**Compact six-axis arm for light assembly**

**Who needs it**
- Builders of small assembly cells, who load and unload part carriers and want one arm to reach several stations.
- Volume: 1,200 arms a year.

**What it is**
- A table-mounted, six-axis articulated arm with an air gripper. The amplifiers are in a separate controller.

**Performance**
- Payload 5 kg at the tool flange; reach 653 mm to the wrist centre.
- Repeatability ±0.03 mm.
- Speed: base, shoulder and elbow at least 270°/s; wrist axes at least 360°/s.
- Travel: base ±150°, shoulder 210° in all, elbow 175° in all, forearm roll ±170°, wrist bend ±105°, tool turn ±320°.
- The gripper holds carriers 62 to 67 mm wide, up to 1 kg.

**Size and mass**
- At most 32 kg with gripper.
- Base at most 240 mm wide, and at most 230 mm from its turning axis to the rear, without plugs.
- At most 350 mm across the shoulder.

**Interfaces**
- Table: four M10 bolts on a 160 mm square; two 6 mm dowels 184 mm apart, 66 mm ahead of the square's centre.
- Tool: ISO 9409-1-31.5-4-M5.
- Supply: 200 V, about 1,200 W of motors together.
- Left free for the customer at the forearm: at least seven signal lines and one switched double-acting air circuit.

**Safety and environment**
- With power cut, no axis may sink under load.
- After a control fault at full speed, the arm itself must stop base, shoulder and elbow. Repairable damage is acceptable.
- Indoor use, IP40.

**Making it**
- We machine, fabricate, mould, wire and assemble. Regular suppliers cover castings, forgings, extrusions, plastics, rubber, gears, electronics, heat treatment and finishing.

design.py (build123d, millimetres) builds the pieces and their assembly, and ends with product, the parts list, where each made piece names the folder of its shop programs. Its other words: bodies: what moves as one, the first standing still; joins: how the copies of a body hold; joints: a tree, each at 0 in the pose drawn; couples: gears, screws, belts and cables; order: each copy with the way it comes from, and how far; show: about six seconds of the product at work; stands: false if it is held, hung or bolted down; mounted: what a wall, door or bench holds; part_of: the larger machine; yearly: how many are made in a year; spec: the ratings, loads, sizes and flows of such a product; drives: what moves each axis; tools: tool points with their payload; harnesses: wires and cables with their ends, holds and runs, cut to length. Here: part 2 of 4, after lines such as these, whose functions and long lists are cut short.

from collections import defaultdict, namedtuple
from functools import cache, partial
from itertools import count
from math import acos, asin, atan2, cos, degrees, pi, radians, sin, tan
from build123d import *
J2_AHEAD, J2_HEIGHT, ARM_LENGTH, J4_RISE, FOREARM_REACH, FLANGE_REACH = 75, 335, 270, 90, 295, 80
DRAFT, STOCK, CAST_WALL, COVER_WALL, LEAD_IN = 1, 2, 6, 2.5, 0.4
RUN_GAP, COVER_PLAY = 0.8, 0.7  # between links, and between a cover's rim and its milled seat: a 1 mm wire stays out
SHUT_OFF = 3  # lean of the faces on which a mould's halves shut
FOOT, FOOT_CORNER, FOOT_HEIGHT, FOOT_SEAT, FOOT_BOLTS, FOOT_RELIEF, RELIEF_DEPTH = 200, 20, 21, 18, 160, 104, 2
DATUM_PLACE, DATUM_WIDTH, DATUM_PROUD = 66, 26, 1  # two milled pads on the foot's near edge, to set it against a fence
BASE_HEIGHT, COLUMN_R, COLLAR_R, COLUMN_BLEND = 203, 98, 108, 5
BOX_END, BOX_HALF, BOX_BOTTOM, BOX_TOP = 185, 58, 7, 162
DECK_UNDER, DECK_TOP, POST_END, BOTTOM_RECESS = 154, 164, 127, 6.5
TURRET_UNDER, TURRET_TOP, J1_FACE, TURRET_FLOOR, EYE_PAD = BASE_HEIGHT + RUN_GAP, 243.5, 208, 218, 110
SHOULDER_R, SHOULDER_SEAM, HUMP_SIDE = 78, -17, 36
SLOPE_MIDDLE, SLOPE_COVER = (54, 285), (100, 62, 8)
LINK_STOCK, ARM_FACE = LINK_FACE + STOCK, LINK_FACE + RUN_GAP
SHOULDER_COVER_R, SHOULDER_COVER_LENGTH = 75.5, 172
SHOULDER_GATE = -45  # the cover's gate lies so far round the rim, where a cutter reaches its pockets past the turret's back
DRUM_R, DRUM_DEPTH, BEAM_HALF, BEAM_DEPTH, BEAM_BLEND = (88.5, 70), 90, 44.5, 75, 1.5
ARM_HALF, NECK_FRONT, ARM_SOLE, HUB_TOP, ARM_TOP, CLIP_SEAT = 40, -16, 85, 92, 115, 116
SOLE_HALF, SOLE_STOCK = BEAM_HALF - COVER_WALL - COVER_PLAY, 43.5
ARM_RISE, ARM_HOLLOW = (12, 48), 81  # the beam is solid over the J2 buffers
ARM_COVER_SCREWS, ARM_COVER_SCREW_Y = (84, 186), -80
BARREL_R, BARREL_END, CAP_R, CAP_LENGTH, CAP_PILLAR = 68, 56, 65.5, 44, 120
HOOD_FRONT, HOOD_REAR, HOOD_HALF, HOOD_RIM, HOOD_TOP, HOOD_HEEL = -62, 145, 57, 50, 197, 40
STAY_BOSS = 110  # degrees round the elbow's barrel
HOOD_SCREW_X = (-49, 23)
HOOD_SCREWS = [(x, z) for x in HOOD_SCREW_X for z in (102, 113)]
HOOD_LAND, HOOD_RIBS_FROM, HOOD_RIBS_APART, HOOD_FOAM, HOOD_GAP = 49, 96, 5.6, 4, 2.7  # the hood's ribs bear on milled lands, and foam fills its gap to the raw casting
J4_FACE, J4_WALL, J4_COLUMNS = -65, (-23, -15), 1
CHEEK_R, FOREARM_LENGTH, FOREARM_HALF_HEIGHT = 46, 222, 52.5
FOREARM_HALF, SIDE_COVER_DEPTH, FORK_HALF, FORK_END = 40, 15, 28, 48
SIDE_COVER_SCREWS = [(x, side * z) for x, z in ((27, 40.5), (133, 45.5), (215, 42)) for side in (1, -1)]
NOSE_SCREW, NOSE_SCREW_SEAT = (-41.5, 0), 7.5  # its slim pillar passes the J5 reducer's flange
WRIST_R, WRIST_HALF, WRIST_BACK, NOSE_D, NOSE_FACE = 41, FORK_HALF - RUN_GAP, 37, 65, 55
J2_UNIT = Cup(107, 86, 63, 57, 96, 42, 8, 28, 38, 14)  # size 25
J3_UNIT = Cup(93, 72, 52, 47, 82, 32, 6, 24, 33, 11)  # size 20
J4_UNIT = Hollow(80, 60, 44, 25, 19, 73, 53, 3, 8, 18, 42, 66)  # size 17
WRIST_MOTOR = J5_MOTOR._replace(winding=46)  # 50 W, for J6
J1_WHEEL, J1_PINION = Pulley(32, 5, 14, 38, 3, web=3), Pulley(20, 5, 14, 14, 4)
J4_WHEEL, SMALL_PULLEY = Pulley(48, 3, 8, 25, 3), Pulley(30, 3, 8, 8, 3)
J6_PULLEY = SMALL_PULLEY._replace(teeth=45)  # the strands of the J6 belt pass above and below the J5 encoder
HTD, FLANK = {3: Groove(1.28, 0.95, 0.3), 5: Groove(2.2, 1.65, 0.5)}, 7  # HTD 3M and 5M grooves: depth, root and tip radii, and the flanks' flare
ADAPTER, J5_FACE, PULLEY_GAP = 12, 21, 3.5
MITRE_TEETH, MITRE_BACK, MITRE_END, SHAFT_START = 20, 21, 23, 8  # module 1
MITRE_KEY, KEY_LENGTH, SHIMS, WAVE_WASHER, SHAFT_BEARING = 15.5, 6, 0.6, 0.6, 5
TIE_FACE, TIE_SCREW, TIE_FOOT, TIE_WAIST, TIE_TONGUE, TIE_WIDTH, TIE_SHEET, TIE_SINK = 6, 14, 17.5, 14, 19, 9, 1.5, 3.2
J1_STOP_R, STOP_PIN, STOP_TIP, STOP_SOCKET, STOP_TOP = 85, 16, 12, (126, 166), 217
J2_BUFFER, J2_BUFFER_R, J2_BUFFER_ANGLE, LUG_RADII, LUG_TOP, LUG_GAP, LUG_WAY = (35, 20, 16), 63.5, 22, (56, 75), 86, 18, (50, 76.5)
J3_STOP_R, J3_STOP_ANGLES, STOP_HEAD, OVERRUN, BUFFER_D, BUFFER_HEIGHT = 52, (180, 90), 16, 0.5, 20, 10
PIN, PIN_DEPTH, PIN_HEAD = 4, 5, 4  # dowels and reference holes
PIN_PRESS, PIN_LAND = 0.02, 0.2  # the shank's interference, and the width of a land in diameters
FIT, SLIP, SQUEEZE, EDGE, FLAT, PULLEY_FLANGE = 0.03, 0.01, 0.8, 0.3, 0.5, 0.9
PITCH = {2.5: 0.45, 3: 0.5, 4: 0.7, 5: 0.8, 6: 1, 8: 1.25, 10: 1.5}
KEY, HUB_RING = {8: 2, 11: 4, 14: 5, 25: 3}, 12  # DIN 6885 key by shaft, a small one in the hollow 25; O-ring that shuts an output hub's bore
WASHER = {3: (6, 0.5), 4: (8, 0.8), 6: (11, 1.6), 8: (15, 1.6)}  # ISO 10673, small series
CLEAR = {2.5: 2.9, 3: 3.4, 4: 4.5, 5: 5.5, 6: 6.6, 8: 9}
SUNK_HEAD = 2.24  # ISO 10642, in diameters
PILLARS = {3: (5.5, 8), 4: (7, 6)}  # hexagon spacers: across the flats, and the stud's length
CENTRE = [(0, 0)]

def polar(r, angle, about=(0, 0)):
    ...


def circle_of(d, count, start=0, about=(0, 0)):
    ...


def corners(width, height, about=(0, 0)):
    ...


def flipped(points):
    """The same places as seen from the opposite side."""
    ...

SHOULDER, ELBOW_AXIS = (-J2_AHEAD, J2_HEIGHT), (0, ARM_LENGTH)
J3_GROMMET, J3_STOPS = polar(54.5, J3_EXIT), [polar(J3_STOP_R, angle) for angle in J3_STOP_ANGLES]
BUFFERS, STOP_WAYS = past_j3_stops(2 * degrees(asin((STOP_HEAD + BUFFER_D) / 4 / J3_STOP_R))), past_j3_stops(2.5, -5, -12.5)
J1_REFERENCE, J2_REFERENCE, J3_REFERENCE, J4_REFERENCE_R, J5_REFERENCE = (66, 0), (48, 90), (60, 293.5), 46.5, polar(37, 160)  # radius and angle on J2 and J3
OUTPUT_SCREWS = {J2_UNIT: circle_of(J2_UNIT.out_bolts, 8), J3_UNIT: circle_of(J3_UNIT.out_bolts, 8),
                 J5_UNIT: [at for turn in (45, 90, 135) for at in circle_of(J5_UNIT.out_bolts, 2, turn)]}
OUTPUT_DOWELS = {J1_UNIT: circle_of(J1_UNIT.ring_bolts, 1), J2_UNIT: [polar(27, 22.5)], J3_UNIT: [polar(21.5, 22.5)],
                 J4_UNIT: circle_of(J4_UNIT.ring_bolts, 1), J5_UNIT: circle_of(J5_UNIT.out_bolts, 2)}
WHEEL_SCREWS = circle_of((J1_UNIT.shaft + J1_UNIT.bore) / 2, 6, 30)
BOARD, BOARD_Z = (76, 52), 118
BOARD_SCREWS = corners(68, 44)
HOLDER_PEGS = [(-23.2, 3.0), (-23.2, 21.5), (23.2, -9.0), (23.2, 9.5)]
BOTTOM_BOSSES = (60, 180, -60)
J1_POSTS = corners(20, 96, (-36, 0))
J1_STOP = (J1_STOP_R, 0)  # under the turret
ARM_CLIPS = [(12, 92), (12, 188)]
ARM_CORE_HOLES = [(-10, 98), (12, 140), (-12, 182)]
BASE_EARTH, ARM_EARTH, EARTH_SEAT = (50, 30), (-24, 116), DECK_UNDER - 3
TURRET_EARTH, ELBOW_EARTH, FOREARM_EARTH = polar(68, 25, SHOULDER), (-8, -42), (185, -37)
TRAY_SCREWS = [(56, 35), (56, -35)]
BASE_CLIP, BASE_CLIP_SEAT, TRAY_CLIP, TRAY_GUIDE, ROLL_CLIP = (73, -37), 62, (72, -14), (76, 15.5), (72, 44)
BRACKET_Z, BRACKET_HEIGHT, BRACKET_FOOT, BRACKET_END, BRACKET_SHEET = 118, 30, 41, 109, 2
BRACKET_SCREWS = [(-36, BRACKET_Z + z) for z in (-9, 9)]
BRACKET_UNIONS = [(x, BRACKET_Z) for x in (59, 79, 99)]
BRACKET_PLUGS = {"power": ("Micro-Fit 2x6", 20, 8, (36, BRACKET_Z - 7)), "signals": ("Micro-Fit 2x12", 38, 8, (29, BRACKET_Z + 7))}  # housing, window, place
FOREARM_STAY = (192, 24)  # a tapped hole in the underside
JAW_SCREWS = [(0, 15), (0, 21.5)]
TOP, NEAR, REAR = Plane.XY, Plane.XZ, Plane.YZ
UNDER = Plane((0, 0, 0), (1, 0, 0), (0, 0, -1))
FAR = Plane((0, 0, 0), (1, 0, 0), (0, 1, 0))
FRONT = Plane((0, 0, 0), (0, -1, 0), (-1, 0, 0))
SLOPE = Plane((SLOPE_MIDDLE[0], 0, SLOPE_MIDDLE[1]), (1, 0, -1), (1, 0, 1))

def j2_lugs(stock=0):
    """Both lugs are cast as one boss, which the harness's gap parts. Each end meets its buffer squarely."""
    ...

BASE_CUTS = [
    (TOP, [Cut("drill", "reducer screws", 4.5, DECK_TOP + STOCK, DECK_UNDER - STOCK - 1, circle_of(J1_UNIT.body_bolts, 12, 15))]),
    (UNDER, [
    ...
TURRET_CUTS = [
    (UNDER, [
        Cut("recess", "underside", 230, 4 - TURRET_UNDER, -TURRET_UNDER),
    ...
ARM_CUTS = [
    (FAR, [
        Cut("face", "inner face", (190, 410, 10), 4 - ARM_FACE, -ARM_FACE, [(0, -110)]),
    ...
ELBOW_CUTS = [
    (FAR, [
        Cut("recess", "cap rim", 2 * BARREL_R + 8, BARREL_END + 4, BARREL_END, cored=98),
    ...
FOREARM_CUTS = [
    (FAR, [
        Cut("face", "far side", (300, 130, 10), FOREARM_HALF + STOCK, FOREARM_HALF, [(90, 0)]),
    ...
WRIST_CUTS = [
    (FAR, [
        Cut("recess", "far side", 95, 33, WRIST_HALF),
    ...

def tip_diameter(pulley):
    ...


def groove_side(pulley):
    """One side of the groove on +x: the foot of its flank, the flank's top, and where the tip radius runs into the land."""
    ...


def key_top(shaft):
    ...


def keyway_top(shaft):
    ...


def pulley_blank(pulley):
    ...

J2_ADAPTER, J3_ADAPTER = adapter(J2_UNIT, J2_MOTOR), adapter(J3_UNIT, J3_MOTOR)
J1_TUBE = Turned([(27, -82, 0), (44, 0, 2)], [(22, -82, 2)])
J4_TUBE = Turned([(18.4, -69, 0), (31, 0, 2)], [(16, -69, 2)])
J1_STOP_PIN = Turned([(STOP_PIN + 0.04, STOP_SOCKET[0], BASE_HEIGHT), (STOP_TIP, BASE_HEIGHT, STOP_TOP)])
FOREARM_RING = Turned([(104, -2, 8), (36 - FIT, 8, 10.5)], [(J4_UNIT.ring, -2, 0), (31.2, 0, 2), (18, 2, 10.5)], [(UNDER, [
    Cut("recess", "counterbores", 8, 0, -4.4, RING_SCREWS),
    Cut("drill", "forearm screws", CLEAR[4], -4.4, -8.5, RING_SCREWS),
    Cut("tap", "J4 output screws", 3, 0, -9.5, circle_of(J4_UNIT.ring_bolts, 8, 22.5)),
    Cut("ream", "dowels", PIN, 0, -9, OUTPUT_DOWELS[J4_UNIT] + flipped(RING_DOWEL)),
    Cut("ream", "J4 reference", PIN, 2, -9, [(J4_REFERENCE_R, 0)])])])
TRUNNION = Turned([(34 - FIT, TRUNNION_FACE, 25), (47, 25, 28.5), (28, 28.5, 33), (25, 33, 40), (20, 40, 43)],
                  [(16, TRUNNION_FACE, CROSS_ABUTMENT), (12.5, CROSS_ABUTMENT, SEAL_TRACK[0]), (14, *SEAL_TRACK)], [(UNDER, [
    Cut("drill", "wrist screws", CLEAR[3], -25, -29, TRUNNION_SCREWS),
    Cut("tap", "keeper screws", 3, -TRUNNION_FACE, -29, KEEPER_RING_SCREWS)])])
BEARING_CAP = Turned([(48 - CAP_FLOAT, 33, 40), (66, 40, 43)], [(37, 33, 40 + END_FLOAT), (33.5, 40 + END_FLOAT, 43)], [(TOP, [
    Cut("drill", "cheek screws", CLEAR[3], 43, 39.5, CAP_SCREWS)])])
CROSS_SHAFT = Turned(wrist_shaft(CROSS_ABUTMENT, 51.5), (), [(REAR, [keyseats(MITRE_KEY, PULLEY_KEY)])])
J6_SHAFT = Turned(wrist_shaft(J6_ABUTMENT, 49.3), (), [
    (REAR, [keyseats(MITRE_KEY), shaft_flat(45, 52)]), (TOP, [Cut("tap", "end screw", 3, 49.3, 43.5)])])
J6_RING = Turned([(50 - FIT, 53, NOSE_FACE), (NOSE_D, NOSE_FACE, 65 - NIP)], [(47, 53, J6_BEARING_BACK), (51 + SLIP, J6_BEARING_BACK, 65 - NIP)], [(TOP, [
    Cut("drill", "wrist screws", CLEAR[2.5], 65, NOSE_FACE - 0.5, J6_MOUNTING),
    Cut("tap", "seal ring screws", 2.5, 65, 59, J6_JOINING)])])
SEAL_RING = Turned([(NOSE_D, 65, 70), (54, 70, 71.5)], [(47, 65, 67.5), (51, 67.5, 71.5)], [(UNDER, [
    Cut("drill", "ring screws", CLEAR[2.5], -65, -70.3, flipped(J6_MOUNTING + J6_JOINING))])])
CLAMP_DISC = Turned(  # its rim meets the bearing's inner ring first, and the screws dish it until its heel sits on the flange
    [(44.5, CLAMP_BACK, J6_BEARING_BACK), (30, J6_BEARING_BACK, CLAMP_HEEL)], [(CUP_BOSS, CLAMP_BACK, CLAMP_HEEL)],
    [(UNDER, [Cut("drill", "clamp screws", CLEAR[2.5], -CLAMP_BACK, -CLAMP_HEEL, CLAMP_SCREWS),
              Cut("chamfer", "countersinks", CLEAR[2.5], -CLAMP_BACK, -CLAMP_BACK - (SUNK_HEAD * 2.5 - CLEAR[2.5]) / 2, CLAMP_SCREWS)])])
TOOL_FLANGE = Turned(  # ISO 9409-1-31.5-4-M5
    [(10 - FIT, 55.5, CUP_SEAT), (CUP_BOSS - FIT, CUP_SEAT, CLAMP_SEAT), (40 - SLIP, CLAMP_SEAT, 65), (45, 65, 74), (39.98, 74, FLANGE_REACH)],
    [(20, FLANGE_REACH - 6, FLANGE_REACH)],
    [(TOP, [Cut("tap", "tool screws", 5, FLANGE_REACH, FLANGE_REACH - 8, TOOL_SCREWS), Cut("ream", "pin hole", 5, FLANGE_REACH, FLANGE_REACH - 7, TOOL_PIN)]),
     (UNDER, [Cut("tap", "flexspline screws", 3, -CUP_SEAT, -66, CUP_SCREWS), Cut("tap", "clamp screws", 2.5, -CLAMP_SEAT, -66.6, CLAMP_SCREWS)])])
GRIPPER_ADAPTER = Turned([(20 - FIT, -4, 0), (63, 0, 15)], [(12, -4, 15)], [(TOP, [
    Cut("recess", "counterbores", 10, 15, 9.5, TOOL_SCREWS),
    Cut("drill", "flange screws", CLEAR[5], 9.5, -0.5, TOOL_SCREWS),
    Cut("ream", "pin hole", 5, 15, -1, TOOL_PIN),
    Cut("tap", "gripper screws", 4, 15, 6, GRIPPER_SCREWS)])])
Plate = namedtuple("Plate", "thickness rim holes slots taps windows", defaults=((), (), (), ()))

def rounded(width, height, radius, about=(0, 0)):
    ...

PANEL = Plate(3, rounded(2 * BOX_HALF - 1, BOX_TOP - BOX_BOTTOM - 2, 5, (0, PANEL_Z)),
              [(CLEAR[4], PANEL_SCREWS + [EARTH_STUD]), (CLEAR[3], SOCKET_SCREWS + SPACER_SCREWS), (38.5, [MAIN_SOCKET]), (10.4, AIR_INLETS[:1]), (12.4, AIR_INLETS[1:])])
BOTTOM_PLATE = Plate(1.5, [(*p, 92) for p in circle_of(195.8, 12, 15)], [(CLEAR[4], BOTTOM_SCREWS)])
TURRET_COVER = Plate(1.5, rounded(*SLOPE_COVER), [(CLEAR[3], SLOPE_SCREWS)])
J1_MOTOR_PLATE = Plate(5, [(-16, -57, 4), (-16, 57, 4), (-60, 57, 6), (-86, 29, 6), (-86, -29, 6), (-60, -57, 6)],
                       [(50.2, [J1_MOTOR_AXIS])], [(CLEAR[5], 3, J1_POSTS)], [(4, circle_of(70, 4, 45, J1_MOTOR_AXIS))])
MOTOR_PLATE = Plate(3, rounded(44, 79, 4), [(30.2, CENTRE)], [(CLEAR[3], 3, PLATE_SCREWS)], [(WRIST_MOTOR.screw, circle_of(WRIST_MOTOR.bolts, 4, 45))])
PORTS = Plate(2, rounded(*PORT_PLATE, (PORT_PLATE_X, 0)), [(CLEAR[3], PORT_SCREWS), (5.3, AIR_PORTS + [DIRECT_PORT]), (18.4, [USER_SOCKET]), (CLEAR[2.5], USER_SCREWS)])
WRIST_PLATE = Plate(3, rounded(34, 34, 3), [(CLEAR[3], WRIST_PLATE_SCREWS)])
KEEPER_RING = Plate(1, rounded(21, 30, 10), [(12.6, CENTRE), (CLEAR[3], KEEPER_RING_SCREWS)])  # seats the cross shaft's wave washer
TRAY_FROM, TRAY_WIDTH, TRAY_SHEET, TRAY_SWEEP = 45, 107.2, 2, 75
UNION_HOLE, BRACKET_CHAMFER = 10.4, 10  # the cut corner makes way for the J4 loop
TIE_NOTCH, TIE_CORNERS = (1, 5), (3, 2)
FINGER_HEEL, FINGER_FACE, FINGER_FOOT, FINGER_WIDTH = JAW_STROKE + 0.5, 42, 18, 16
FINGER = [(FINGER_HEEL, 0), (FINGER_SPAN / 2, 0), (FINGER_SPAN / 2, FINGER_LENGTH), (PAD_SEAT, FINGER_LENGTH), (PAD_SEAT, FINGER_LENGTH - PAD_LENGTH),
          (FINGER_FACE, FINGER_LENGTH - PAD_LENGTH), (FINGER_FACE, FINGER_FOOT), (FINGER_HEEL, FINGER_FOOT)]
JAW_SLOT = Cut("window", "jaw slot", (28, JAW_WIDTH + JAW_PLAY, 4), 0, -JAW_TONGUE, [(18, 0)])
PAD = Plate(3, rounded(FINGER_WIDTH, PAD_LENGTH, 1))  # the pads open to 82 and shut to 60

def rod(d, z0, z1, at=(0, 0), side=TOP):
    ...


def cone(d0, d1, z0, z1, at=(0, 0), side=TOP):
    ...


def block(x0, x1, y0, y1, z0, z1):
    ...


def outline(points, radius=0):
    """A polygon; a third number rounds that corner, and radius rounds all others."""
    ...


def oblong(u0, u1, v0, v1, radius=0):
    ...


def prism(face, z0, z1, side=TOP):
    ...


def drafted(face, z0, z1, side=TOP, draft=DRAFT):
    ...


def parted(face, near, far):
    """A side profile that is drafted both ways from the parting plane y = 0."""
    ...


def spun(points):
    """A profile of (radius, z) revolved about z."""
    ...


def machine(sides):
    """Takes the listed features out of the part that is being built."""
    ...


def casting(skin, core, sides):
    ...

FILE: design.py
# ---------------------------------------------------------------- cast links
# The milled edges that a hand meets are broken 0.3 on the mill, and drawn square
@cache
def base_skin():
    top = BASE_HEIGHT + STOCK
    with BuildPart() as skin:
        add(parted(oblong(-FOOT / 2, FOOT / 2, -4, FOOT_HEIGHT), FOOT / 2, FOOT / 2))
        fillet([e for e in skin.edges().filter_by(Axis.Z) if abs(e.center().Y) > 1], FOOT_CORNER)
        add([drafted(outline(corners(DATUM_WIDTH, FOOT_SEAT + 2, (hand * DATUM_PLACE, FOOT_SEAT / 2 - 1)), 2), FOOT / 2 - 2, FOOT / 2 + DATUM_PROUD + STOCK, NEAR)
             for hand in (1, -1)])
        root, toe, flat = COLUMN_R + COLUMN_BLEND + 0.5, FOOT_HEIGHT - 2, FOOT / 2 - 0.6
        column = spun([(0, 10), (root, 10), (root, toe), (COLUMN_R, toe, COLUMN_BLEND), (COLUMN_R, 150, 150), (COLLAR_R, 192, 30), (COLLAR_R, top), (0, top)])
        add(column - (block(-110, 110, -110, 110, 0, 30) - parted(oblong(-flat, flat, -4, 40), flat, flat)))  # its blend ends at the foot's edges
        box = parted(oblong(60, BOX_END + STOCK + 1, BOX_BOTTOM, BOX_TOP), BOX_HALF, BOX_HALF)
        add(box.fillet(5, [e for e in box.edges().filter_by(Axis.X) if abs(e.center().Y) > 1]))
    return skin.part


@cache
def base_core():
    r = COLUMN_R - CAST_WALL
    with BuildPart() as core:
        add(spun([(0, -45), (r, -30), (r, DECK_UNDER, 4), (43.5, DECK_UNDER), (43, DECK_UNDER - STOCK), (27, DECK_UNDER - STOCK),
                  (27, DECK_TOP + STOCK), (47, DECK_TOP + STOCK), (49, 162),
                  (r + 2, 162, 4), (COLLAR_R - CAST_WALL, 194), (COLLAR_R - CAST_WALL, 232), (0, 248)]))
        add(prism(oblong(-52, 52, BOX_BOTTOM + 7, BOX_TOP - 9, 12), 60, BOX_END - 9, REAR))
        add(prism(oblong(-43, 43, BOX_BOTTOM + 13, BOX_TOP - 13, 6), 100, BOX_END + 30, REAR))
        add([cone(15, 18, POST_END - STOCK, DECK_UNDER + 1, at) for at in J1_POSTS], mode=Mode.SUBTRACT)
        add([Rot(0, 0, turn) * prism(oblong(79, 104, -7, 7, 6), -4, 19) for turn in BOTTOM_BOSSES], mode=Mode.SUBTRACT)
        add(cone(32, 34, STOP_SOCKET[0] - 8, STOP_SOCKET[1] + STOCK, J1_STOP), mode=Mode.SUBTRACT)  # boss of the J1 stop
        add(prism(oblong(J1_STOP_R - 9, J1_STOP_R + 1, STOP_SOCKET[0] - 4, 160, 3), -56, 56, NEAR), mode=Mode.SUBTRACT)  # lintel that braces it
        add(rod(12, STOP_SOCKET[0] - 9, STOP_SOCKET[1] + STOCK + 1, J1_STOP))  # a drift drives a bent pin out from below
        add(cone(15.5, 13, 160, BASE_HEIGHT + STOCK, J1_REFERENCE), mode=Mode.SUBTRACT)
        add(cone(14, 16, EARTH_SEAT - STOCK, DECK_UNDER + 1, BASE_EARTH), mode=Mode.SUBTRACT)
        x, y = BASE_CLIP
        add(prism(oblong(x - 8, x + 8, y - 38, y + 8, 7.5), BASE_CLIP_SEAT - STOCK, BASE_CLIP_SEAT + 8), mode=Mode.SUBTRACT)  # lug of the harness clip
    return core.part


def make_base():
    return casting(base_skin(), base_core(), BASE_CUTS)


def neck(inset):
    """The turret's side profile: the shoulder barrel, and a back that slopes down to the disc."""
    reach, floor = sum(SLOPE_MIDDLE) - 1.41 * inset, 241 if inset else 226
    with BuildSketch() as profile:
        add(outline([(-84 + inset, floor), (reach - floor, floor), (reach - 345, 345), (-84 + inset, 345)]))
        with Locations(SHOULDER):
            Circle(SHOULDER_R + 0.4 - inset)
    return profile.face()


@cache
def turret_skin():
    with BuildPart() as half_disc:
        add(rod(2 * COLLAR_R, TURRET_UNDER - STOCK, TURRET_TOP + 5))
        split(bisect_by=Plane(Pos(0, 0, TURRET_TOP) * Rot(DRAFT, 0, 0)), keep=Keep.BOTTOM)
        fillet(half_disc.faces().sort_by(Axis.Z)[-1].edges(), 6)
        split(bisect_by=NEAR)
    with BuildPart() as skin:
        add(parted(neck(0), LINK_STOCK, HUMP_SIDE))
        fillet(skin.edges().sort_by_distance((SLOPE_MIDDLE[0], HUMP_SIDE, SLOPE_MIDDLE[1]))[0], 3)
        add(block(20, 130, -90, 90, 210, 300) - rod(202, 200, 310), mode=Mode.SUBTRACT)
        add([half_disc.part, half_disc.part.mirror(NEAR)])
        add(parted(oblong(-11, 41, 211, 235, 11.5), EYE_PAD, EYE_PAD))  # pads for the lifting eyes
        loft([NEAR.offset(LINK_STOCK) * j2_lugs(STOCK), NEAR.offset(LUG_TOP + STOCK) * j2_lugs(STOCK - 0.4)], ruled=True)
    return skin.part


@cache
def turret_cores():
    with BuildPart() as upper:
        add(prism(neck(7), -30, 60, NEAR))
        add(block(20, 130, -90, 90, 210, 300) - rod(190, 200, 310), mode=Mode.SUBTRACT)
        add(rod(88, 230, 250) & block(-50, 50, -50, 30, 200, 260))
        add(spun([(0, TURRET_FLOOR), (42, TURRET_FLOOR, 5), (47, 223), (54, 223, 3), (54, 235, 3), (0, 235)]))
        add(rod(2 * SHOULDER_R + 14, -40, 23, SHOULDER, NEAR), mode=Mode.SUBTRACT)
        add(rod(141, 10, 30, SHOULDER, NEAR))
        add(rod(2 * SHOULDER_R + 2, -66, -SHOULDER_SEAM - STOCK, SHOULDER, NEAR))
        add(rod(116, 42, 61, SHOULDER, NEAR), mode=Mode.SUBTRACT)
        add(prism(j2_lugs(8), 56.5, 61, NEAR), mode=Mode.SUBTRACT)  # pad behind the lugs
        add(rod(16, -SHOULDER_SEAM - STOCK, 29, TURRET_EARTH, NEAR), mode=Mode.SUBTRACT)
        add(prism(outline(corners(76, 42), 9), -9, 0, SLOPE))  # hand hole
        seat = prism(outline(corners(SLOPE_COVER[0] + 2, SLOPE_COVER[1] + 2), SLOPE_COVER[2] + 1), -1, 30)
        add(SLOPE * (seat & parted(outline(corners(SLOPE_COVER[0] + 1.9, 50)), 40, 40)))
        add(cone(81, 79, 40, 98, SHOULDER, NEAR))
    with BuildPart() as lower:
        add(spun([(0, 170), (102, 170), (102, 235, 4), (61, 235, 4), (61, TURRET_UNDER - STOCK), (0, TURRET_UNDER - STOCK)]))
        add(parted(oblong(-120, 120, 180, 250), 110, 110), mode=Mode.INTERSECT)
        pad = prism(oblong(-9, 39, 213, 240, 4), 90, 106, NEAR) - cone(203, 178, 212, 224.5)  # behind the lifting eyes; its bevel clears the J1 stop
        add([pad, pad.mirror(NEAR)], mode=Mode.SUBTRACT)
        add(block(-105, -58, -8, 8, TURRET_UNDER - STOCK, 240), mode=Mode.SUBTRACT)  # rib that meets the J1 stop
        add(rod(14, TURRET_UNDER - STOCK, 240, J1_REFERENCE), mode=Mode.SUBTRACT)
    return [upper.part, lower.part]


def make_turret():
    return casting(turret_skin(), turret_cores(), TURRET_CUTS)


def arm_plan(half):
    """The beam and its hubs; a notch ahead of the elbow's neck lets the harness swing in."""
    notch = ARM_LENGTH - 59
    with BuildSketch() as plan:
        add(outline([(half, 0), (half, ARM_LENGTH - 36, 10), (30, ARM_LENGTH - 6), (NECK_FRONT, ARM_LENGTH - 6), (NECK_FRONT, notch, 7),
                     (-32, notch, 8), (-half, notch + 0.9 * (half - 32), 1.5), (-half, 0)]))
        Circle(half + 2)
        with Locations(ELBOW_AXIS):
            Circle(half - 6)
    return plan.face()


def arm_profile(inset, start, end):
    """The beam from the front: it rises from both hubs to its full depth."""
    low, hub, top = -ARM_FACE - inset if inset else -50, inset - HUB_TOP, inset - ARM_TOP
    fall = [(top, end, 5)] if inset else [(top, ARM_LENGTH - 40, 8), (hub, ARM_LENGTH - 26, 3), (hub, end)]
    rise = [(top, start, 3)] if inset else [(hub, start), (hub, ARM_RISE[0], 8), (top, ARM_RISE[1], 20)]
    return outline([(low, start, 3), *rise, *fall, (low, end, 5)])


@cache
def upper_arm_skin():
    back, ring = ARM_FACE - STOCK, DRUM_R[0] - COVER_WALL - COVER_PLAY + STOCK
    with BuildPart() as arm:
        add(drafted(arm_plan(ARM_HALF), back, ARM_TOP + 1, NEAR))
        add(prism(arm_profile(0, -60, ARM_LENGTH + 50), -60, 60, REAR), mode=Mode.INTERSECT)
        add(drafted(arm_plan(SOLE_STOCK), back, ARM_SOLE, NEAR))
        add(cone(BUFFER_D + 8, BUFFER_D + 7, back, ARM_SOLE, BUFFERS[1], NEAR))
        add([cone(16, 14, ARM_TOP - 1, CLIP_SEAT + STOCK, at, NEAR) for at in ARM_CLIPS + [ARM_EARTH]])
        add(NEAR * spun([(77, back), (ring, back), (ring - 0.3, 80), (77.5, 80)]))  # guard ring round the harness slot
    return arm.part


@cache
def upper_arm_core():
    half = ARM_HALF - CAST_WALL - 0.5
    with BuildPart() as core:
        add(prism(arm_profile(CAST_WALL, ARM_HOLLOW, ARM_LENGTH - 68), -half, half, REAR))
        fillet(core.faces().filter_by(Axis.X).edges(), 2.5)
        add([cone(22, 20, ARM_TOP - CAST_WALL - 1, ARM_TOP + 25, at, NEAR) for at in ARM_CORE_HOLES])
    return core.part


def make_upper_arm():
    return casting(upper_arm_skin(), upper_arm_core(), ARM_CUTS)


@cache
def elbow_skin():
    root = 21
    half = HOOD_HALF - COVER_WALL - HOOD_GAP + (HOOD_RIM - root) * tan(radians(DRAFT))
    with BuildPart() as skin:
        add(rod(2 * BARREL_R, -BARREL_END - STOCK, LINK_STOCK, side=NEAR))
        add(drafted(oblong(-46, 46, -46.5, 46.5), -70, -56, UNDER), mode=Mode.SUBTRACT)
        add(NEAR.location * Pos(polar(BARREL_R - 6, STAY_BOSS)) * spun([(0, HOOD_HALF), (15, HOOD_HALF + 1, 2), (15, LINK_STOCK - 1), (10, LINK_STOCK), (0, LINK_STOCK)]))
        add(drafted(oblong(20, 65, -53, 53, 4), 10, HOOD_RIM + STOCK))  # ledge for the tray
        add(drafted(oblong(-57, -47, -50, 50), root, J4_RISE))  # sill under the J4 ring
        add(drafted(oblong(-27, -11, -50, 50), root, 128))  # wall of the J4 reducer
        for y0, y1, c0, c1 in ((41, half, 28, 52), (-half, -41, -52, -28)):
            add(drafted(oblong(-56, 35, y0, y1, 3), root, 122))  # cheek for the hood
            add(drafted(oblong(-20, 5.5, c0, c1, 4), root, 179))  # column for the J4 motor
    return skin.part


@cache
def elbow_core():
    with BuildSketch() as room:
        Circle(BARREL_R - 4.5)
        add(outline([(-70, -70), (70, -70), (70, 50), (-22, 50, 20), (-70, 24)]), mode=Mode.INTERSECT)
    with BuildPart() as core:
        add(prism(room.face(), -BARREL_END - STOCK, 60, NEAR))
        add(rod(95, 46, 61, side=NEAR), mode=Mode.SUBTRACT)
        add([rod(24, 46, 61, at, NEAR) for at in (J3_GROMMET, *J3_STOPS)], mode=Mode.SUBTRACT)
        add(rod(67, 40, LINK_STOCK, side=NEAR))
        add(NEAR * spun([(0, LINK_STOCK), (BARREL_R + 4, LINK_STOCK), (BARREL_R + 4, 95), (0, 107)]))
        add(FAR * spun([(0, BARREL_END + STOCK), (BARREL_R + 4, BARREL_END + STOCK), (BARREL_R + 4, 83), (0, 95)]))
    return core.part


def make_elbow_housing():
    return casting(elbow_skin(), elbow_core(), ELBOW_CUTS)


def forearm_outline(inset, end):
    r, high = CHEEK_R - inset, FOREARM_HALF_HEIGHT - inset
    lean = 3
    x, z = polar(r, 90 + lean)
    knee = x + (high - z) / tan(radians(lean))
    with BuildSketch() as profile:
        with BuildLine():
            ThreePointArc((x, z), (-r, 0), (x, -z))
            Polyline((x, -z), (knee, -high), (end, -high), (end, high), (knee, high), (x, z))
        make_face()
        fillet(profile.vertices().group_by(Axis.X)[-2], 600 - inset)
    return profile.face()


@cache
def forearm_skin():
    return parted(forearm_outline(0, FOREARM_LENGTH + 3), FOREARM_HALF + STOCK, FOREARM_HALF + STOCK)


@cache
def forearm_cores():
    gap = FORK_HALF - STOCK
    with BuildPart() as room:
        add(prism(outline([(55, -8), (86, -44), (130, -46), (211, -46), (211, 46), (130, 46), (86, 44), (55, 8)], 6), -31, 31, NEAR))
        add(parted(outline([(66, -22), (74, -31), (210, -31), (210, 31), (74, 31), (66, 22)], 6), 66, 66))
        add(rod(16, -47, -40, FOREARM_STAY), mode=Mode.SUBTRACT)
    with BuildPart() as fork:
        for turn in (35, 145):  # scoops for the J6 ring at both ends of J5's travel
            front = -1 if turn < 90 else 1
            add(Rot(0, turn, 0) * (rod(69, 20, 110) + block(min(0, 40 * front), max(0, 40 * front), -34.5, 34.5, 20, 110)))
        add(rod(2 * CHEEK_R + 1, -50, 50, side=NEAR), mode=Mode.SUBTRACT)
        add(prism(oblong(-75, FORK_END - STOCK, -gap, gap, 9), -70, 70))
        add(block(-75, 110, -50, 50, -70, 70), mode=Mode.INTERSECT)
        add([cone(42, 40, 0, 62, side=side) for side in (NEAR, FAR)])
    return [room.part, fork.part]


def make_forearm():
    return casting(forearm_skin(), forearm_cores(), FOREARM_CUTS)


@cache
def wrist_skin():
    with BuildPart() as skin:
        add(NEAR * spun([(0, -WRIST_HALF - STOCK), (WRIST_R - 0.5, -WRIST_HALF - STOCK), (WRIST_R, 0), (WRIST_R - 0.5, WRIST_HALF + STOCK), (0, WRIST_HALF + STOCK)]))
        add(FRONT * spun([(0, 0), (NOSE_D / 2 - 6, 0), (NOSE_D / 2, 12), (NOSE_D / 2, NOSE_FACE + 5), (0, NOSE_FACE + 5)]))
        add(parted(oblong(-NOSE_FACE - 3, 60, -60, 60), 40, 40), mode=Mode.INTERSECT)
    return skin.part


@cache
def wrist_core():
    with BuildPart() as core:
        add(NEAR * spun([(0, -13.5), (15, -13.5, 3), (15, WRIST_HALF), (14, 55), (0, 55)]))
        add(REAR * spun([(0, -18), (9.5, -18, 3), (9.5, 62), (0, 65)]))
    return core.part


def make_wrist_body():
    return casting(wrist_skin(), wrist_core(), WRIST_CUTS)


# ---------------------------------------------------------------- moulded covers
# Each body(wall) is the cover's outside, or with a wall the room inside it. The rim lies on z = 0.
def drum(r, depth, edge, draft, wall):
    top = depth - wall
    return spun([(0, 0), (r - wall, 0), (r - wall - top * tan(radians(draft)), top, edge - wall), (0, top)])

def arm_cover_body(wall):
    beam = drafted(oblong(wall - BEAM_HALF, BEAM_HALF - wall, 0, ARM_LENGTH), 0, BEAM_DEPTH - wall)
    with BuildPart() as body:
        add(beam.fillet(5 - wall, beam.edges().group_by(Axis.Z)[-1].filter_by(Axis.Y)))
        for at, r in zip(CENTRE + [ELBOW_AXIS], DRUM_R):
            add(Pos(at) * drum(r, DRUM_DEPTH, 8, DRAFT, wall))
            fillet(body.edges(Select.NEW).filter_by(lambda e: e.center().Z > 1), BEAM_BLEND + wall)
    return body.part


def make_arm_cover():
    with BuildPart() as cover:
        add(arm_cover_body(0))
        add(arm_cover_body(COVER_WALL), mode=Mode.SUBTRACT)
        with BuildSketch(REAR):
            with Locations([(z, -ARM_COVER_SCREW_Y - ARM_FACE) for z in ARM_COVER_SCREWS]):
                Circle(CLEAR[3] / 2)
        extrude(amount=BEAM_HALF + 1, both=True, mode=Mode.SUBTRACT)
    return cover.part


def hood_body(wall):
    with BuildPart() as body:
        add(drafted(oblong(HOOD_FRONT + wall, HOOD_REAR - wall, wall - HOOD_HALF, HOOD_HALF - wall), 0, HOOD_TOP - HOOD_RIM - wall))
        for end, radius in ((0, 18), (-1, 14)):
            fillet(body.edges().filter_by(Axis.Y).group_by(Axis.Z)[-1].sort_by(Axis.X)[end], radius - wall)
        fillet([e for e in body.edges() if abs(e.center().Y) > 40 and e.center().Z > 1], 1.5 if wall else 6)
        if wall:  # a rib on each side of the screws, under their heads
            ribs = [drafted(oblong(x + aside - 0.5, x + aside + 0.5, HOOD_LAND + 0.3, HOOD_HALF), HOOD_RIBS_FROM - HOOD_RIM, HOOD_TOP - HOOD_RIM, draft=-0.5)
                    for x in HOOD_SCREW_X for aside in (-HOOD_RIBS_APART / 2, HOOD_RIBS_APART / 2)]
            add(ribs + [rib.mirror(NEAR) for rib in ribs], mode=Mode.SUBTRACT)
    return body.part


def hood_arches(margin=0):
    """The notch for the J4 reducer and the arches over the elbow's barrel."""
    r = J4_UNIT.ring / 2 + RUN_GAP + margin
    axis = (0, J4_RISE - HOOD_RIM)
    half, high = polar(r, SHUT_OFF, axis)
    mouth = half + (high + 1) * tan(radians(SHUT_OFF))
    with BuildSketch() as notch:
        with BuildLine():
            CenterArc(axis, r, SHUT_OFF, 180 - 2 * SHUT_OFF)
            Polyline((-half, high), (-mouth, -1), (mouth, -1), (half, high))
        make_face()
    return [prism(notch.face(), 50, 70, FRONT), rod(2 * (BARREL_R + 1.5 + margin), -70, 70, (0, -HOOD_RIM), NEAR)]


def hood_openings():
    centre = (HOOD_REAR - HOOD_HEEL - 2, HOOD_HEEL)
    heel = block(centre[0], HOOD_REAR + 5, -70, 70, -1, 28) - rod(2 * HOOD_HEEL + 1, -71, 71, centre, NEAR)
    return [heel, *hood_arches()]


def hood_foam():
    """One length of tape, stuck inside the hood along its arches and its notch."""
    def room(inset, corner):
        return drafted(oblong(HOOD_FRONT + inset, HOOD_REAR, inset - HOOD_HALF, HOOD_HALF - inset, corner), 0, 100)

    width, start = 6, TRAY_SHEET + 0.2
    with BuildPart() as foam:
        add([*hood_arches(width), block(HOOD_FRONT, -40, -60, 60, 0, start + width)])
        add(room(COVER_WALL, 3.3), mode=Mode.INTERSECT)
        add([room(COVER_WALL + HOOD_FOAM, 0), *hood_arches(), block(-80, 80, -70, 70, -1, start)], mode=Mode.SUBTRACT)
    return foam.part


def make_elbow_hood():
    with BuildPart() as hood:
        add(hood_body(0))
        add(hood_body(COVER_WALL), mode=Mode.SUBTRACT)
        add(hood_openings(), mode=Mode.SUBTRACT)
        with BuildSketch(NEAR):
            with Locations([(x, z - HOOD_RIM) for x, z in HOOD_SCREWS]):
                Circle(CLEAR[3] / 2)
        extrude(amount=HOOD_HALF, both=True, mode=Mode.SUBTRACT)
    return hood.part


def cap_screws(unit, gate=0):
    """The two pillars on a reducer, or their places in a cap that goes on with its gate turned."""
    return circle_of(unit.bolts, 2, 90 - gate)


def cap_body(r, length, edge, draft, screws, wall):
    with BuildPart() as body:
        add(drum(r, length, edge, draft, wall))
        floor = length - 2.5 - wall
        add([cone(10 + 2 * wall, 11 + 2 * wall, floor, length + 1, at) for at in screws], mode=Mode.SUBTRACT)
    return body.part


def shoulder_cover_body(wall):
    return cap_body(SHOULDER_COVER_R, SHOULDER_COVER_LENGTH, 8, 3.5, cap_screws(J2_UNIT, SHOULDER_GATE), wall)


def elbow_cap_body(wall):
    return cap_body(CAP_R, CAP_LENGTH, 8, 2, cap_screws(J3_UNIT), wall)


def side_cover_body(wall):
    top, end = SIDE_COVER_DEPTH - wall, FOREARM_LENGTH - 0.5 - wall
    with BuildPart() as body:
        add(drafted(forearm_outline(0.7 + wall, end), 0, top, draft=3))
        fillet(body.edges().group_by(Axis.Z)[-1].sort_by(Axis.X)[:-1], 12 - wall)
        add(prism(outline([(186, top), (230, top - 11), (230, top + 5), (186, top + 5)]), -60, 60, NEAR), mode=Mode.SUBTRACT)
        if wall:
            add([cone(11, 13, -0.5, SIDE_COVER_DEPTH, at) for at in SIDE_COVER_SCREWS], mode=Mode.SUBTRACT)
            add([cone(6.4, 6.7, -0.5, NOSE_SCREW_SEAT, NOSE_SCREW), cone(10.5, 11.5, NOSE_SCREW_SEAT - 1.2, SIDE_COVER_DEPTH, NOSE_SCREW)], mode=Mode.SUBTRACT)
        else:
            add(cone(6.2, 7.2, NOSE_SCREW_SEAT, SIDE_COVER_DEPTH + 1, NOSE_SCREW), mode=Mode.SUBTRACT)
            add([cone(7.5, 9.5, COVER_WALL, SIDE_COVER_DEPTH + 1, at) for at in SIDE_COVER_SCREWS], mode=Mode.SUBTRACT)
    return body.part


def shell(body, screws, size):
    with BuildPart() as cover:
        add(body(0))
        add(body(COVER_WALL), mode=Mode.SUBTRACT)
        with Locations(screws):
            Hole(CLEAR[size] / 2)
    return cover.part


def make_shoulder_cover():
    return shell(shoulder_cover_body, cap_screws(J2_UNIT, SHOULDER_GATE), 4)


def make_elbow_cap():
    return shell(elbow_cap_body, cap_screws(J3_UNIT), 4)


def make_forearm_cover():
    return shell(side_cover_body, SIDE_COVER_SCREWS + [NOSE_SCREW], 3)


# ---------------------------------------------------------------- turned, cut and milled pieces
def stepped(steps, out):
    """The (radius, z) corners of turned steps, each edge broken; out is 1 on a shaft and -1 in a bore."""
    points = []
    for k, (d, z0, z1) in enumerate(steps):
        r = d / 2
        before, after = (not 0 <= j < len(steps) or (d - steps[j][0]) * out > 0 for j in (k - 1, k + 1))
        edge = EDGE if z1 - z0 > 1 else 0.2
        points += [(r - out * edge, z0), (r, z0 + edge)] if before else [(r, z0)]
        points += [(r, z1 - edge), (r - out * edge, z1)] if after else [(r, z1)]
    return points


def bore_profile(piece):
    points = stepped(piece.inside, -1)
    blind = points and piece.inside[0][1] > piece.outside[0][1]
    return [(0, points[0][1]), (points[1][0], points[0][1])] + points[2:] if blind else points


def turned(piece):
    outside, inside = stepped(piece.outside, 1), bore_profile(piece) or [(0, piece.outside[-1][2])]
    with BuildPart() as part:
        with BuildSketch(Plane.XZ):
            Polygon(*outside, *reversed(inside), *([] if inside[0][0] else [(0, outside[0][1])]), align=None)
        revolve(axis=Axis.Z)
        machine(piece.sides)
    return part.part


def keyway(shaft, z0, z1):
    return block(0, keyway_top(shaft), -KEY[shaft] / 2, KEY[shaft] / 2, z0, z1)


def groove(pulley):
    (foot, shoulder, land), (_, root, tip) = groove_side(pulley), HTD[pulley.pitch]
    with BuildSketch() as gap:
        with BuildLine():
            Line(foot, shoulder)
            RadiusArc(shoulder, land, -tip)
            Line(land, (land[0] + pulley.pitch, 0))
            mirror(about=Plane.XZ)
            RadiusArc(foot, *flipped([foot]), -root)
        make_face()
    return gap.face()


def toothed(pulley):
    with BuildPart() as part:
        add(turned(pulley_blank(pulley)))
        with BuildSketch(Plane.XY.offset(PULLEY_FLANGE)):
            with PolarLocations(0, pulley.teeth):
                add(groove(pulley))
        extrude(amount=pulley.width, mode=Mode.SUBTRACT)
        if not pulley.web:
            add(keyway(pulley.bore, 0, pulley.width), mode=Mode.SUBTRACT)
    return part.part


def flat(plate):
    with BuildPart() as part:
        with BuildSketch():
            add(outline(plate.rim))
            for d, places in [*plate.holes, *plate.taps]:
                with Locations(places):
                    Circle(d / 2, mode=Mode.SUBTRACT)
            for width, travel, places in plate.slots:
                with Locations(places):
                    SlotCenterToCenter(travel, width, mode=Mode.SUBTRACT)
        extrude(amount=plate.thickness)
    return part.part


def make_j2_motor_adapter():
    return turned(J2_ADAPTER)


def make_j3_motor_adapter():
    return turned(J3_ADAPTER)


def make_j1_cable_tube():
    return turned(J1_TUBE)


def make_j4_cable_tube():
    return turned(J4_TUBE)


def make_stop_pin():
    return turned(J1_STOP_PIN)


def make_forearm_ring():
    return turned(FOREARM_RING)


def make_trunnion():
    return turned(TRUNNION)


def make_bearing_cap():
    return turned(BEARING_CAP)


def make_cross_shaft():
    return turned(CROSS_SHAFT)


def make_j6_shaft():
    return turned(J6_SHAFT)


def make_j6_ring():
    return turned(J6_RING)


def make_seal_ring():
    return turned(SEAL_RING)


def make_clamp_disc():
    return turned(CLAMP_DISC)


def make_tool_flange():
    return turned(TOOL_FLANGE)


def make_gripper_adapter():
    return turned(GRIPPER_ADAPTER)


def make_j1_wheel():
    return toothed(J1_WHEEL)


def make_j1_pinion():
    return toothed(J1_PINION)


def make_j4_wheel():
    return toothed(J4_WHEEL)


def make_small_pulley():
    return toothed(SMALL_PULLEY)


def make_j6_pulley():
    return toothed(J6_PULLEY)


def make_panel():
    return flat(PANEL)


def make_bottom_plate():
    return flat(BOTTOM_PLATE)


def make_turret_cover():
    return flat(TURRET_COVER)


def make_j1_motor_plate():
    return flat(J1_MOTOR_PLATE)


def make_motor_plate():
    return flat(MOTOR_PLATE)


def make_wrist_plate():
    return flat(WRIST_PLATE)


def make_keeper_ring():
    return flat(KEEPER_RING)


def make_port_plate():
    return flat(PORTS)


def make_tray():
    knee, r = HOOD_REAR - HOOD_HEEL - 2, HOOD_HEEL - 0.5
    centre, end = (knee, r), TRAY_SWEEP - 90
    with BuildPart() as tray:
        with BuildSketch(NEAR):
            with BuildLine():
                Polyline((knee, 0), (TRAY_FROM, 0), (TRAY_FROM, TRAY_SHEET), (knee, TRAY_SHEET))
                CenterArc(centre, r, -90, TRAY_SWEEP)
                CenterArc(centre, r - TRAY_SHEET, -90, TRAY_SWEEP)
                Line(polar(r, end, centre), polar(r - TRAY_SHEET, end, centre))
            make_face()
        extrude(amount=TRAY_WIDTH / 2, both=True)
        with Locations(TRAY_SCREWS + [TRAY_CLIP, TRAY_GUIDE, ROLL_CLIP]):
            Hole(CLEAR[4] / 2)
    return tray.part


def make_finger():
    with BuildPart() as finger:
        extrude(outline(FINGER), amount=FINGER_WIDTH / 2, both=True)
        with BuildSketch(NEAR):
            with Locations([(along, 0) for _, along in JAW_SCREWS]):
                Circle(CLEAR[3] / 2)
        extrude(amount=-20, mode=Mode.SUBTRACT)
        machine([(NEAR, [JAW_SLOT])])
    return finger.part


def make_finger_pad():
    return flat(PAD)


def make_plug_bracket():
    """An angle whose foot lies on the elbow's near column, and whose web stands in the middle plane under the J4 motor."""
    t, x = BRACKET_SHEET, J4_COLUMNS
    angle = outline([(x, -BRACKET_FOOT), (x + t, -BRACKET_FOOT), (x + t, -t, t), (BRACKET_END, -t), (BRACKET_END, 0), (x, 0, 2 * t)])
    with BuildPart() as bracket:
        add(prism(angle, BRACKET_Z - BRACKET_HEIGHT / 2, BRACKET_Z + BRACKET_HEIGHT / 2))
        chamfer(bracket.edges().filter_by(Axis.Y).group_by(Axis.X)[-1].sort_by(Axis.Z)[0], BRACKET_CHAMFER)
        with BuildSketch(NEAR):
            with Locations(BRACKET_UNIONS):
                Circle(UNION_HOLE / 2)
            for _, width, height, at in BRACKET_PLUGS.values():
                with Locations(at):
                    Rectangle(width, height)
        extrude(amount=t, mode=Mode.SUBTRACT)
        add([rod(CLEAR[3], x, x + t, at, REAR) for at in BRACKET_SCREWS], mode=Mode.SUBTRACT)
    return bracket.part


def make_tie_bracket():
    """The bundle runs along z. A notch in each edge of the tongue keeps the tie in its place."""
    t, half, (deep, long) = TIE_SHEET, TIE_WIDTH / 2, TIE_NOTCH
    angle = outline([(TIE_FOOT, 0), (TIE_FOOT, t), (TIE_FACE + t, t, t), (TIE_FACE + t, TIE_TONGUE), (TIE_FACE, TIE_TONGUE), (TIE_FACE, 0, 2 * t)])
    with BuildPart() as bracket:
        add(prism(angle, -half, half, NEAR))
        fillet(bracket.edges().filter_by(Axis.Z).group_by(Axis.X)[-1], TIE_CORNERS[0])
        fillet(bracket.edges().filter_by(Axis.X).group_by(Axis.Z)[-1], TIE_CORNERS[1])
        with BuildSketch(REAR.offset(TIE_FACE)):
            with Locations((half, TIE_WAIST), (-half, TIE_WAIST)):
                Rectangle(2 * deep, long)
        extrude(amount=t, mode=Mode.SUBTRACT)
        with Locations((TIE_SCREW, 0)):
            Hole(CLEAR[3] / 2)
    return bracket.part


def make_battery_board():
    return flat(Plate(1.6, corners(*BOARD), [(3.2, BOARD_SCREWS), (2.65, HOLDER_PEGS)]))


# ---------------------------------------------------------------- bought parts
def solid(plus, minus=()):
    with BuildPart() as part:
        add(plus)
        if minus:
            add(minus, mode=Mode.SUBTRACT)
    return part.part


def hexagon(across, z0, z1):
    return prism(outline(circle_of(across / cos(pi / 6), 6)), z0, z1)


def sleeve(inner, outer, z0, z1):
    return spun([(inner / 2, z0), (outer / 2, z0), (outer / 2, z1), (inner / 2, z1)])


def holes(d, z0, z1, places):
    return [rod(d, z0, z1, at) for at in places]


def threads(size, z0, z1, places=CENTRE, male=False, pitch=None):
    return [{"male": male, "d": size, "pitch": pitch or PITCH[size], "from": [*at, z0], "to": [*at, z1]} for at in places]


def screw(size, length):
    head, socket = {2.5: (4.5, 2), 3: (5.5, 2.5), 4: (7, 3), 5: (8.5, 4), 6: (10, 5), 8: (13, 6), 10: (16, 8)}[size]
    r, tip = size / 2, min(0.12 * size, 0.6)
    shape = [(0, -length), (r - tip, -length), (r, tip - length), (r, 0), (head / 2, 0), (head / 2, 0.9 * size), (0.45 * head, size), (0, size)]
    return solid([spun(shape)], [hexagon(socket, 0.45 * size, size)])


def washer_screw(size, length):
    """A socket head screw whose captive washer bears on z = 0."""
    across, thick = WASHER[size]
    return solid([Pos(0, 0, thick) * screw(size, length), rod(across, 0, thick)])


def dowel(d, shank, head):
    """A diamond locating pin: its round shank lies under z = 0, and its head keeps a land toward +y and -y."""
    tight, free, lead, land = (d + PIN_PRESS) / 2, (d - FIT) / 2, d / 10, PIN_LAND * d / 2
    waist = land + free * tan(radians(30))
    relief = prism(outline([(land, free), (waist, 0), (land, -free), (d, -free), (d, free)]), 0, head)
    with BuildPart() as pin:
        add(spun([(0, -shank), (tight - lead, -shank), (tight, lead - shank), (tight, 0), (free, 0), (free, head - 2 * lead), (free - lead, head), (0, head)]))
        add([relief, relief.mirror(REAR)], mode=Mode.SUBTRACT)
    return pin.part


def key(shaft, z0, z1):
    half = KEY[shaft] / 2
    return prism(oblong(-half, half, z0, z1, 0.9 * half), key_top(shaft) - KEY[shaft], key_top(shaft), REAR)


def button_screw(size, length):
    head, high, socket = {3: (5.7, 1.65, 2), 4: (7.6, 2.2, 2.5)}[size]
    r, tip = size / 2, 0.12 * size
    shape = [(0, -length), (r - tip, -length), (r, tip - length), (r, 0), (head / 2, 0), (head / 2, 0.15 * high), (0.455 * head, 0.4 * high), (0.22 * head, high), (0, high)]
    return solid([spun(shape)], [hexagon(socket, 0.4 * high, high)])


def sunk_screw(size, length):
    r, head, tip = size / 2, SUNK_HEAD * size / 2, 0.12 * size
    return solid([spun([(0, -length), (r - tip, -length), (r, tip - length), (r, r - head), (head, 0), (0, 0)])], [hexagon(0.6 * size, -0.4 * size, 0)])


def set_screw(size, length):
    r, tip = size / 2, 0.12 * size
    return solid([spun([(0, -length), (r - tip, -length), (r, tip - length), (r, 0), (0, 0)])], [hexagon(r, -0.39 * length, 0)])


def pillar(size, length):
    """A hexagon spacer with a stud below and a thread on top."""
    across, stud = PILLARS[size]
    return solid([hexagon(across, 0, length), rod(size, -stud, 0)], [rod(size, length - 8, length)])


def nut(size, across, height):
    return solid([hexagon(across, 0, height)], [rod(size, 0, height)])


def clip_eye(bundle, size):
    return 0, bundle / 2 + size + 2, bundle / 2 + 3


def p_clip(bundle, size):
    """The loop lies along x, beside the screw."""
    at = clip_eye(bundle, size)[1:]
    foot = outline([(-size, 0), (size + 0.5, 0), (at[0], 2.2), (at[0], 4), (size + 0.5, 2), (-size, 2)])
    return solid([rod(bundle + 2, -4, 4, at, REAR), prism(foot, -4, 4, REAR)], [rod(bundle, -5, 5, at, REAR), rod(CLEAR[size], -1, 3)])


def motor_sockets(motor):
    """Mouths of the power and encoder sockets; both face -y."""
    side = motor.frame / 2
    return (side + 5, -3, 9 - motor.winding), (side + 4, -3, motor.overhang - motor.winding - motor.brake - motor.encoder / 2)


def motor_parts(motor):
    """A servomotor, its face on z = 0 and its shaft along +z."""
    side, back, tail = motor.frame / 2, -motor.winding, -motor.winding - motor.brake
    magnet, bolts, bore = 0.5 * motor.frame, circle_of(motor.bolts, 4, 45), motor.shaft + 0.06
    (px, py, pz), (ex, ey, ez) = motor_sockets(motor)

    def frame(z0, z1):
        return block(-side, side, -side, side, z0, z1) & rod(motor.bolts + 8, z0, z1)

    def reliefs():
        return [Rot(0, 0, 45 + 90 * k) * prism(oblong(motor.bolts / 2 - 4.5, motor.bolts, -4.6, 4.6, 4.5), tail - 40, -motor_flange(motor)) for k in range(4)]

    def stator():
        return solid([frame(back, 0), rod(motor.pilot - FIT, 0, 3), block(side - 1, px + 4.5, py, py + 9, pz - 6.5, pz + 6.5)],
                     [rod(magnet + 1, back + 10, -12), rod(bore, back, 3), *holes(CLEAR[motor.screw], -8, 1, bolts), *reliefs(),
                      block(px - 3.6, px + 3.6, py, py + 6.2, pz - 5.1, pz + 5.1)])

    def rotor():
        plus = [rod(motor.shaft - 0.02, tail - 8, motor.reach), rod(magnet, back + 10.05, -12.05), rod(0.6 * motor.frame, tail - 10, tail - 8)]
        plus += [rod(0.65 * motor.frame, back - 7, back - 4)] if motor.brake else []
        plus += [key(motor.shaft, max(motor.reach - 15, 4.5), motor.reach - 1)]
        return solid(plus, [rod(4, motor.reach - 10, motor.reach)] if motor.frame > 40 else [])

    def brake():
        return solid([frame(tail, back)], [rod(0.65 * motor.frame + 2, back - 7.2, back), rod(motor.shaft + 2, tail, back), *reliefs()])

    def encoder():
        cap = spun([(0, tail - motor.encoder), (side - 1.5, tail - motor.encoder, 3), (side - 1, tail), (0, tail)])
        return solid([cap, block(side - 4, ex + 3.5, ey, ey + 7, ez - 8, ez + 8)],
                     [rod(motor.frame - 8, tail - max(motor.encoder - 6, 12), tail), frame(tail, 0),
                      block(ex - 2.6, ex + 2.6, ey, ey + 4.7, ez - 7.1, ez + 7.1)])

    return {"motor stator": stator, "motor rotor": rotor, "encoder": encoder, **({"brake": brake} if motor.brake else {})}


def motor_flange(motor):
    return 6 if motor.frame > 40 else 5


def wave_washer():
    """Its three crests stand 0.2 higher than its seat lets them."""
    thick, waves = 0.15, 3
    rise = WAVE_WASHER + 0.2 - thick
    strip = NEAR * oblong(6.3, 7.9, 0, thick).outer_wire()
    wave = Solid.make_loft([Rot(0, 0, turn / waves) * Pos(0, 0, rise * (1 - cos(radians(turn))) / 2) * strip for turn in range(0, 361, 30)])
    return solid([Rot(0, 0, k * 360 / waves) * wave for k in range(waves)])


def ball_bearing(bore, split, outside, width):
    def ring(seat, r):
        return solid([spun([(seat, 0), (r, 0), (r, width / 2 - 1), (r - 0.6, width / 2), (r, width / 2 + 1), (r, width), (seat, width)])])

    return {"inner": partial(ring, bore / 2, split / 2 - 0.2), "outer": partial(ring, outside / 2, split / 2)}


def race(r, z0, z1):
    """The V of a crossed roller race between two heights."""
    middle, rise = (z0 + z1) / 2, (z1 - z0) / 3
    return [(r, middle - rise), (r + abs(rise), middle), (r, middle + rise)]


def cup_parts(unit, motor=None):
    """A cup strain wave unit, its output face on z = 0. Without a motor it has an input shaft of its own."""
    hub, cup, thick, split = unit.hub / 2, unit.spline / 2, unit.out_screw + (6 if motor else 5), 10 - unit.back
    mouth = -unit.back if motor else 3 - unit.back

    def output():
        shape = [(5, -thick), (hub - 0.01, -thick), *race(hub - 0.01, -thick, -5), (hub - 0.01, -EDGE), (hub - EDGE, 0),
                 (HUB_RING / 2 + 1.6, 0), (HUB_RING / 2 + 1.6, -1.2), (5, -1.2)]
        return solid([spun(shape)], holes(unit.out_screw, 0.5 - thick, 0, OUTPUT_SCREWS[unit]) + holes(PIN, -PIN_DEPTH, 0, OUTPUT_DOWELS[unit]))

    def bearing():
        return solid([spun([(cup + 1, split), (unit.body / 2 - 0.01, split), (unit.body / 2 - 0.01, -3), (hub + 3, -3), (hub + 3, -5), (hub + 0.05, -5),
                            *race(hub + 0.05, -5, -thick), (hub + 0.05, -thick + 0.2), (max(cup, hub) + 1.5, -thick + 0.2), (max(cup, hub) + 1.5, -thick - 1)])])

    def circular_spline():
        plus = [rod(unit.flange, -unit.back, -unit.seat), rod(unit.body - 0.02, -unit.back, split)]
        minus = holes(CLEAR[5 if motor else 3], -unit.back, -unit.seat, circle_of(unit.bolts, 8, 22.5 if motor else 0))
        if motor:
            return solid(plus + [rod(unit.spline + 7 - FIT, mouth - 3, mouth)],
                         minus + [rod(unit.spline + 0.2, mouth - 3, split), sleeve(o_ring_bore(unit) - 0.6, o_ring_bore(unit) + 3.6, mouth, mouth + 1.2)])
        return solid(plus, minus + [rod(unit.spline + 0.2, mouth - 0.5, split), rod(unit.shaft + 0.06, -unit.back, split)])

    def flexspline():
        return solid([spun([(5, -thick), (cup, -thick), (cup, mouth), (cup - 0.8, mouth), (cup - 0.8, -thick - 1), (5, -thick - 1)])])

    def wave_generator():
        cam = rod(unit.spline - 1.7, mouth, split - 2)
        if not motor:
            end = J5_FACE - FOREARM_HALF - WRIST_MOTOR.reach
            return solid([cam, rod(unit.shaft - 0.02, end, mouth), rod(12, mouth - 0.45, mouth), key(unit.shaft, end + 1, end + 1 + KEY_LENGTH)])
        tip = motor.reach - unit.back - ADAPTER
        return solid([cam, rod(unit.shaft + 10, mouth, tip + 2)], [rod(unit.shaft, mouth, tip), rod(4.5, tip, tip + 2), keyway(unit.shaft, mouth, tip)])

    return {"circular spline": circular_spline, "bearing ring": bearing, "seal": lambda: solid([sleeve(unit.hub - SQUEEZE, unit.hub + 6, -5, -3)]),
            "output hub": output, "flexspline": flexspline, "wave generator": wave_generator}


def o_ring_bore(unit):
    return unit.bolts - 18


def hollow_parts(unit):
    """A hollow strain wave unit, its output face on z = 0 and its input shaft along -z."""
    body, ring, hat, start = unit.body / 2, unit.ring / 2 - 0.01, 0.36 * unit.body, 180 / unit.count
    shaft = unit.shaft / 2

    def output():
        shape = [(shaft + 0.04, 0), (ring - EDGE, 0), (ring, -EDGE), (ring, -unit.step), (body + 2.5, -unit.step), (body + 2.5, 2 - unit.step), (body + 0.05, 2 - unit.step),
                 *race(body + 0.05, 2 - unit.step, -8), (body + 0.05, -6), (shaft + 0.04, -6)]
        return solid([spun(shape)], holes(CLEAR[unit.screw], -unit.step, 0, circle_of(unit.ring_bolts, unit.count, start)) + holes(PIN, -PIN_DEPTH, 0, OUTPUT_DOWELS[unit]))

    def circular_spline():
        shape = [(hat + 0.1, -8), (body, -8), *race(body, -8, 2 - unit.step), (body, -unit.seat), (unit.spigot / 2 - 0.01, -unit.seat),
                 (unit.spigot / 2 - 0.01, -unit.seat - 5), (shaft + 0.04, -unit.seat - 5), (shaft + 0.04, 5 - unit.seat), (hat + 0.1, 5 - unit.seat)]
        return solid([spun(shape)], holes(unit.screw, -unit.seat, 10 - unit.seat, circle_of(unit.body_bolts, unit.count, start)))

    def flexspline():
        return solid([spun([(hat - 0.8, -6), (body, -6), (body, -7), (hat, -7), (hat, 6 - unit.seat), (hat - 0.8, 6 - unit.seat)])])

    def wave_generator():
        plus = [rod(unit.shaft - 0.02, -unit.end, -1), rod(unit.shaft + 4, 5.05 - unit.seat, -6.05), rod(2 * hat - 1.7, 6 - unit.seat, 15 - unit.seat)]
        bore = rod(unit.bore, -unit.end, 0)
        if unit.shaft in KEY:
            return solid(plus + [key(unit.shaft, 1.5 - unit.end, 1.5 + KEY_LENGTH - unit.end)], [bore])
        return solid(plus, [bore, *holes(J1_WHEEL.screw, -unit.end, 6 - unit.end, WHEEL_SCREWS)])

    return {"circular spline": circular_spline, "output hub": output, "seal": lambda: solid([sleeve(unit.body - SQUEEZE, unit.body + 5, -unit.step, 2 - unit.step)]),
            "flexspline": flexspline, "wave generator": wave_generator}

def belt(first, second, span):
    """A toothed belt as it lies on the tips of two pulleys, with its teeth on the free spans."""
    r0, r1, back = tip_diameter(first) / 2, tip_diameter(second) / 2, 0.4 * first.pitch
    turn, tooth = degrees(acos((r0 - r1) / span)), 0.3 * first.pitch
    with BuildPart() as part:
        with BuildSketch(Plane.XY.offset(1)):
            for grow, mode in ((back, Mode.ADD), (0, Mode.SUBTRACT)):
                a, b = polar(r0 + grow, turn), polar(r1 + grow, turn, (span, 0))
                with BuildLine():
                    ThreePointArc(a, (-r0 - grow, 0), (a[0], -a[1]))
                    ThreePointArc(b, (span + r1 + grow, 0), (b[0], -b[1]))
                    Line(a, b)
                    Line(*flipped([a, b]))
                make_face(mode=mode)
            places = [polar(s, turn - 90, a) for s in range(12, int(span) - 10, first.pitch)]
            with Locations(places + flipped(places)):
                Circle(tooth)
        extrude(amount=first.width - 2)
    return part.part


def mitre_gear():
    """The apex of the pitch cone lies at the origin, and the hub along +z."""
    flank = [(-1.6, 0.92), (-0.6, 0.86), (0, 0.71), (0.5, 0.52), (1, 0.28)]  # height over the pitch line, half thickness
    cone_length = MITRE_TEETH / 2 / sin(pi / 4)
    sections = [(Rot(0, 45, 0) * Pos(0, 0, cone_length * k) * outline([(h * k, t * k) for h, t in flank + flipped(flank[::-1])])).outer_wire() for k in (0.72, 1)]
    tooth = Solid.make_loft(sections, ruled=True)
    hub = spun([(4, 7.9), (6.6, 7.9), (9.1, 10.9), (8, 12), (8, MITRE_BACK), (5.2, MITRE_BACK), (5.2, MITRE_END), (4, MITRE_END)])
    return solid([hub, *[Rot(0, 0, (k + 0.25) * 360 / MITRE_TEETH) * tooth for k in range(MITRE_TEETH)]], [rod(3, 0, 9, (0, MITRE_KEY), REAR), keyway(8, 0, MITRE_END)])


def main_socket():
    """It sits behind the panel, whose face is z = 0, and so comes off it with the harness."""
    return solid([prism(outline(rounded(44, 44, 3)), -8, -3), rod(36, -14, -8), rod(38, -3, 20)], holes(3, -8, -3, corners(36, 36)))


def user_socket():
    return solid([prism(outline(rounded(26, 26, 3)), 0, 3), rod(18, -12, 14)], [*holes(CLEAR[2.5], 0, 3, corners(20, 20)), block(-2.6, 2.6, -6.1, 6.1, -12, -7.3)])


def bulkhead_union(thread, hose):
    return solid([hexagon(thread + 4, 0, 5), rod(thread + 2, 5, 16), rod(thread, -14, 0)], [rod(hose, -14, 16)])
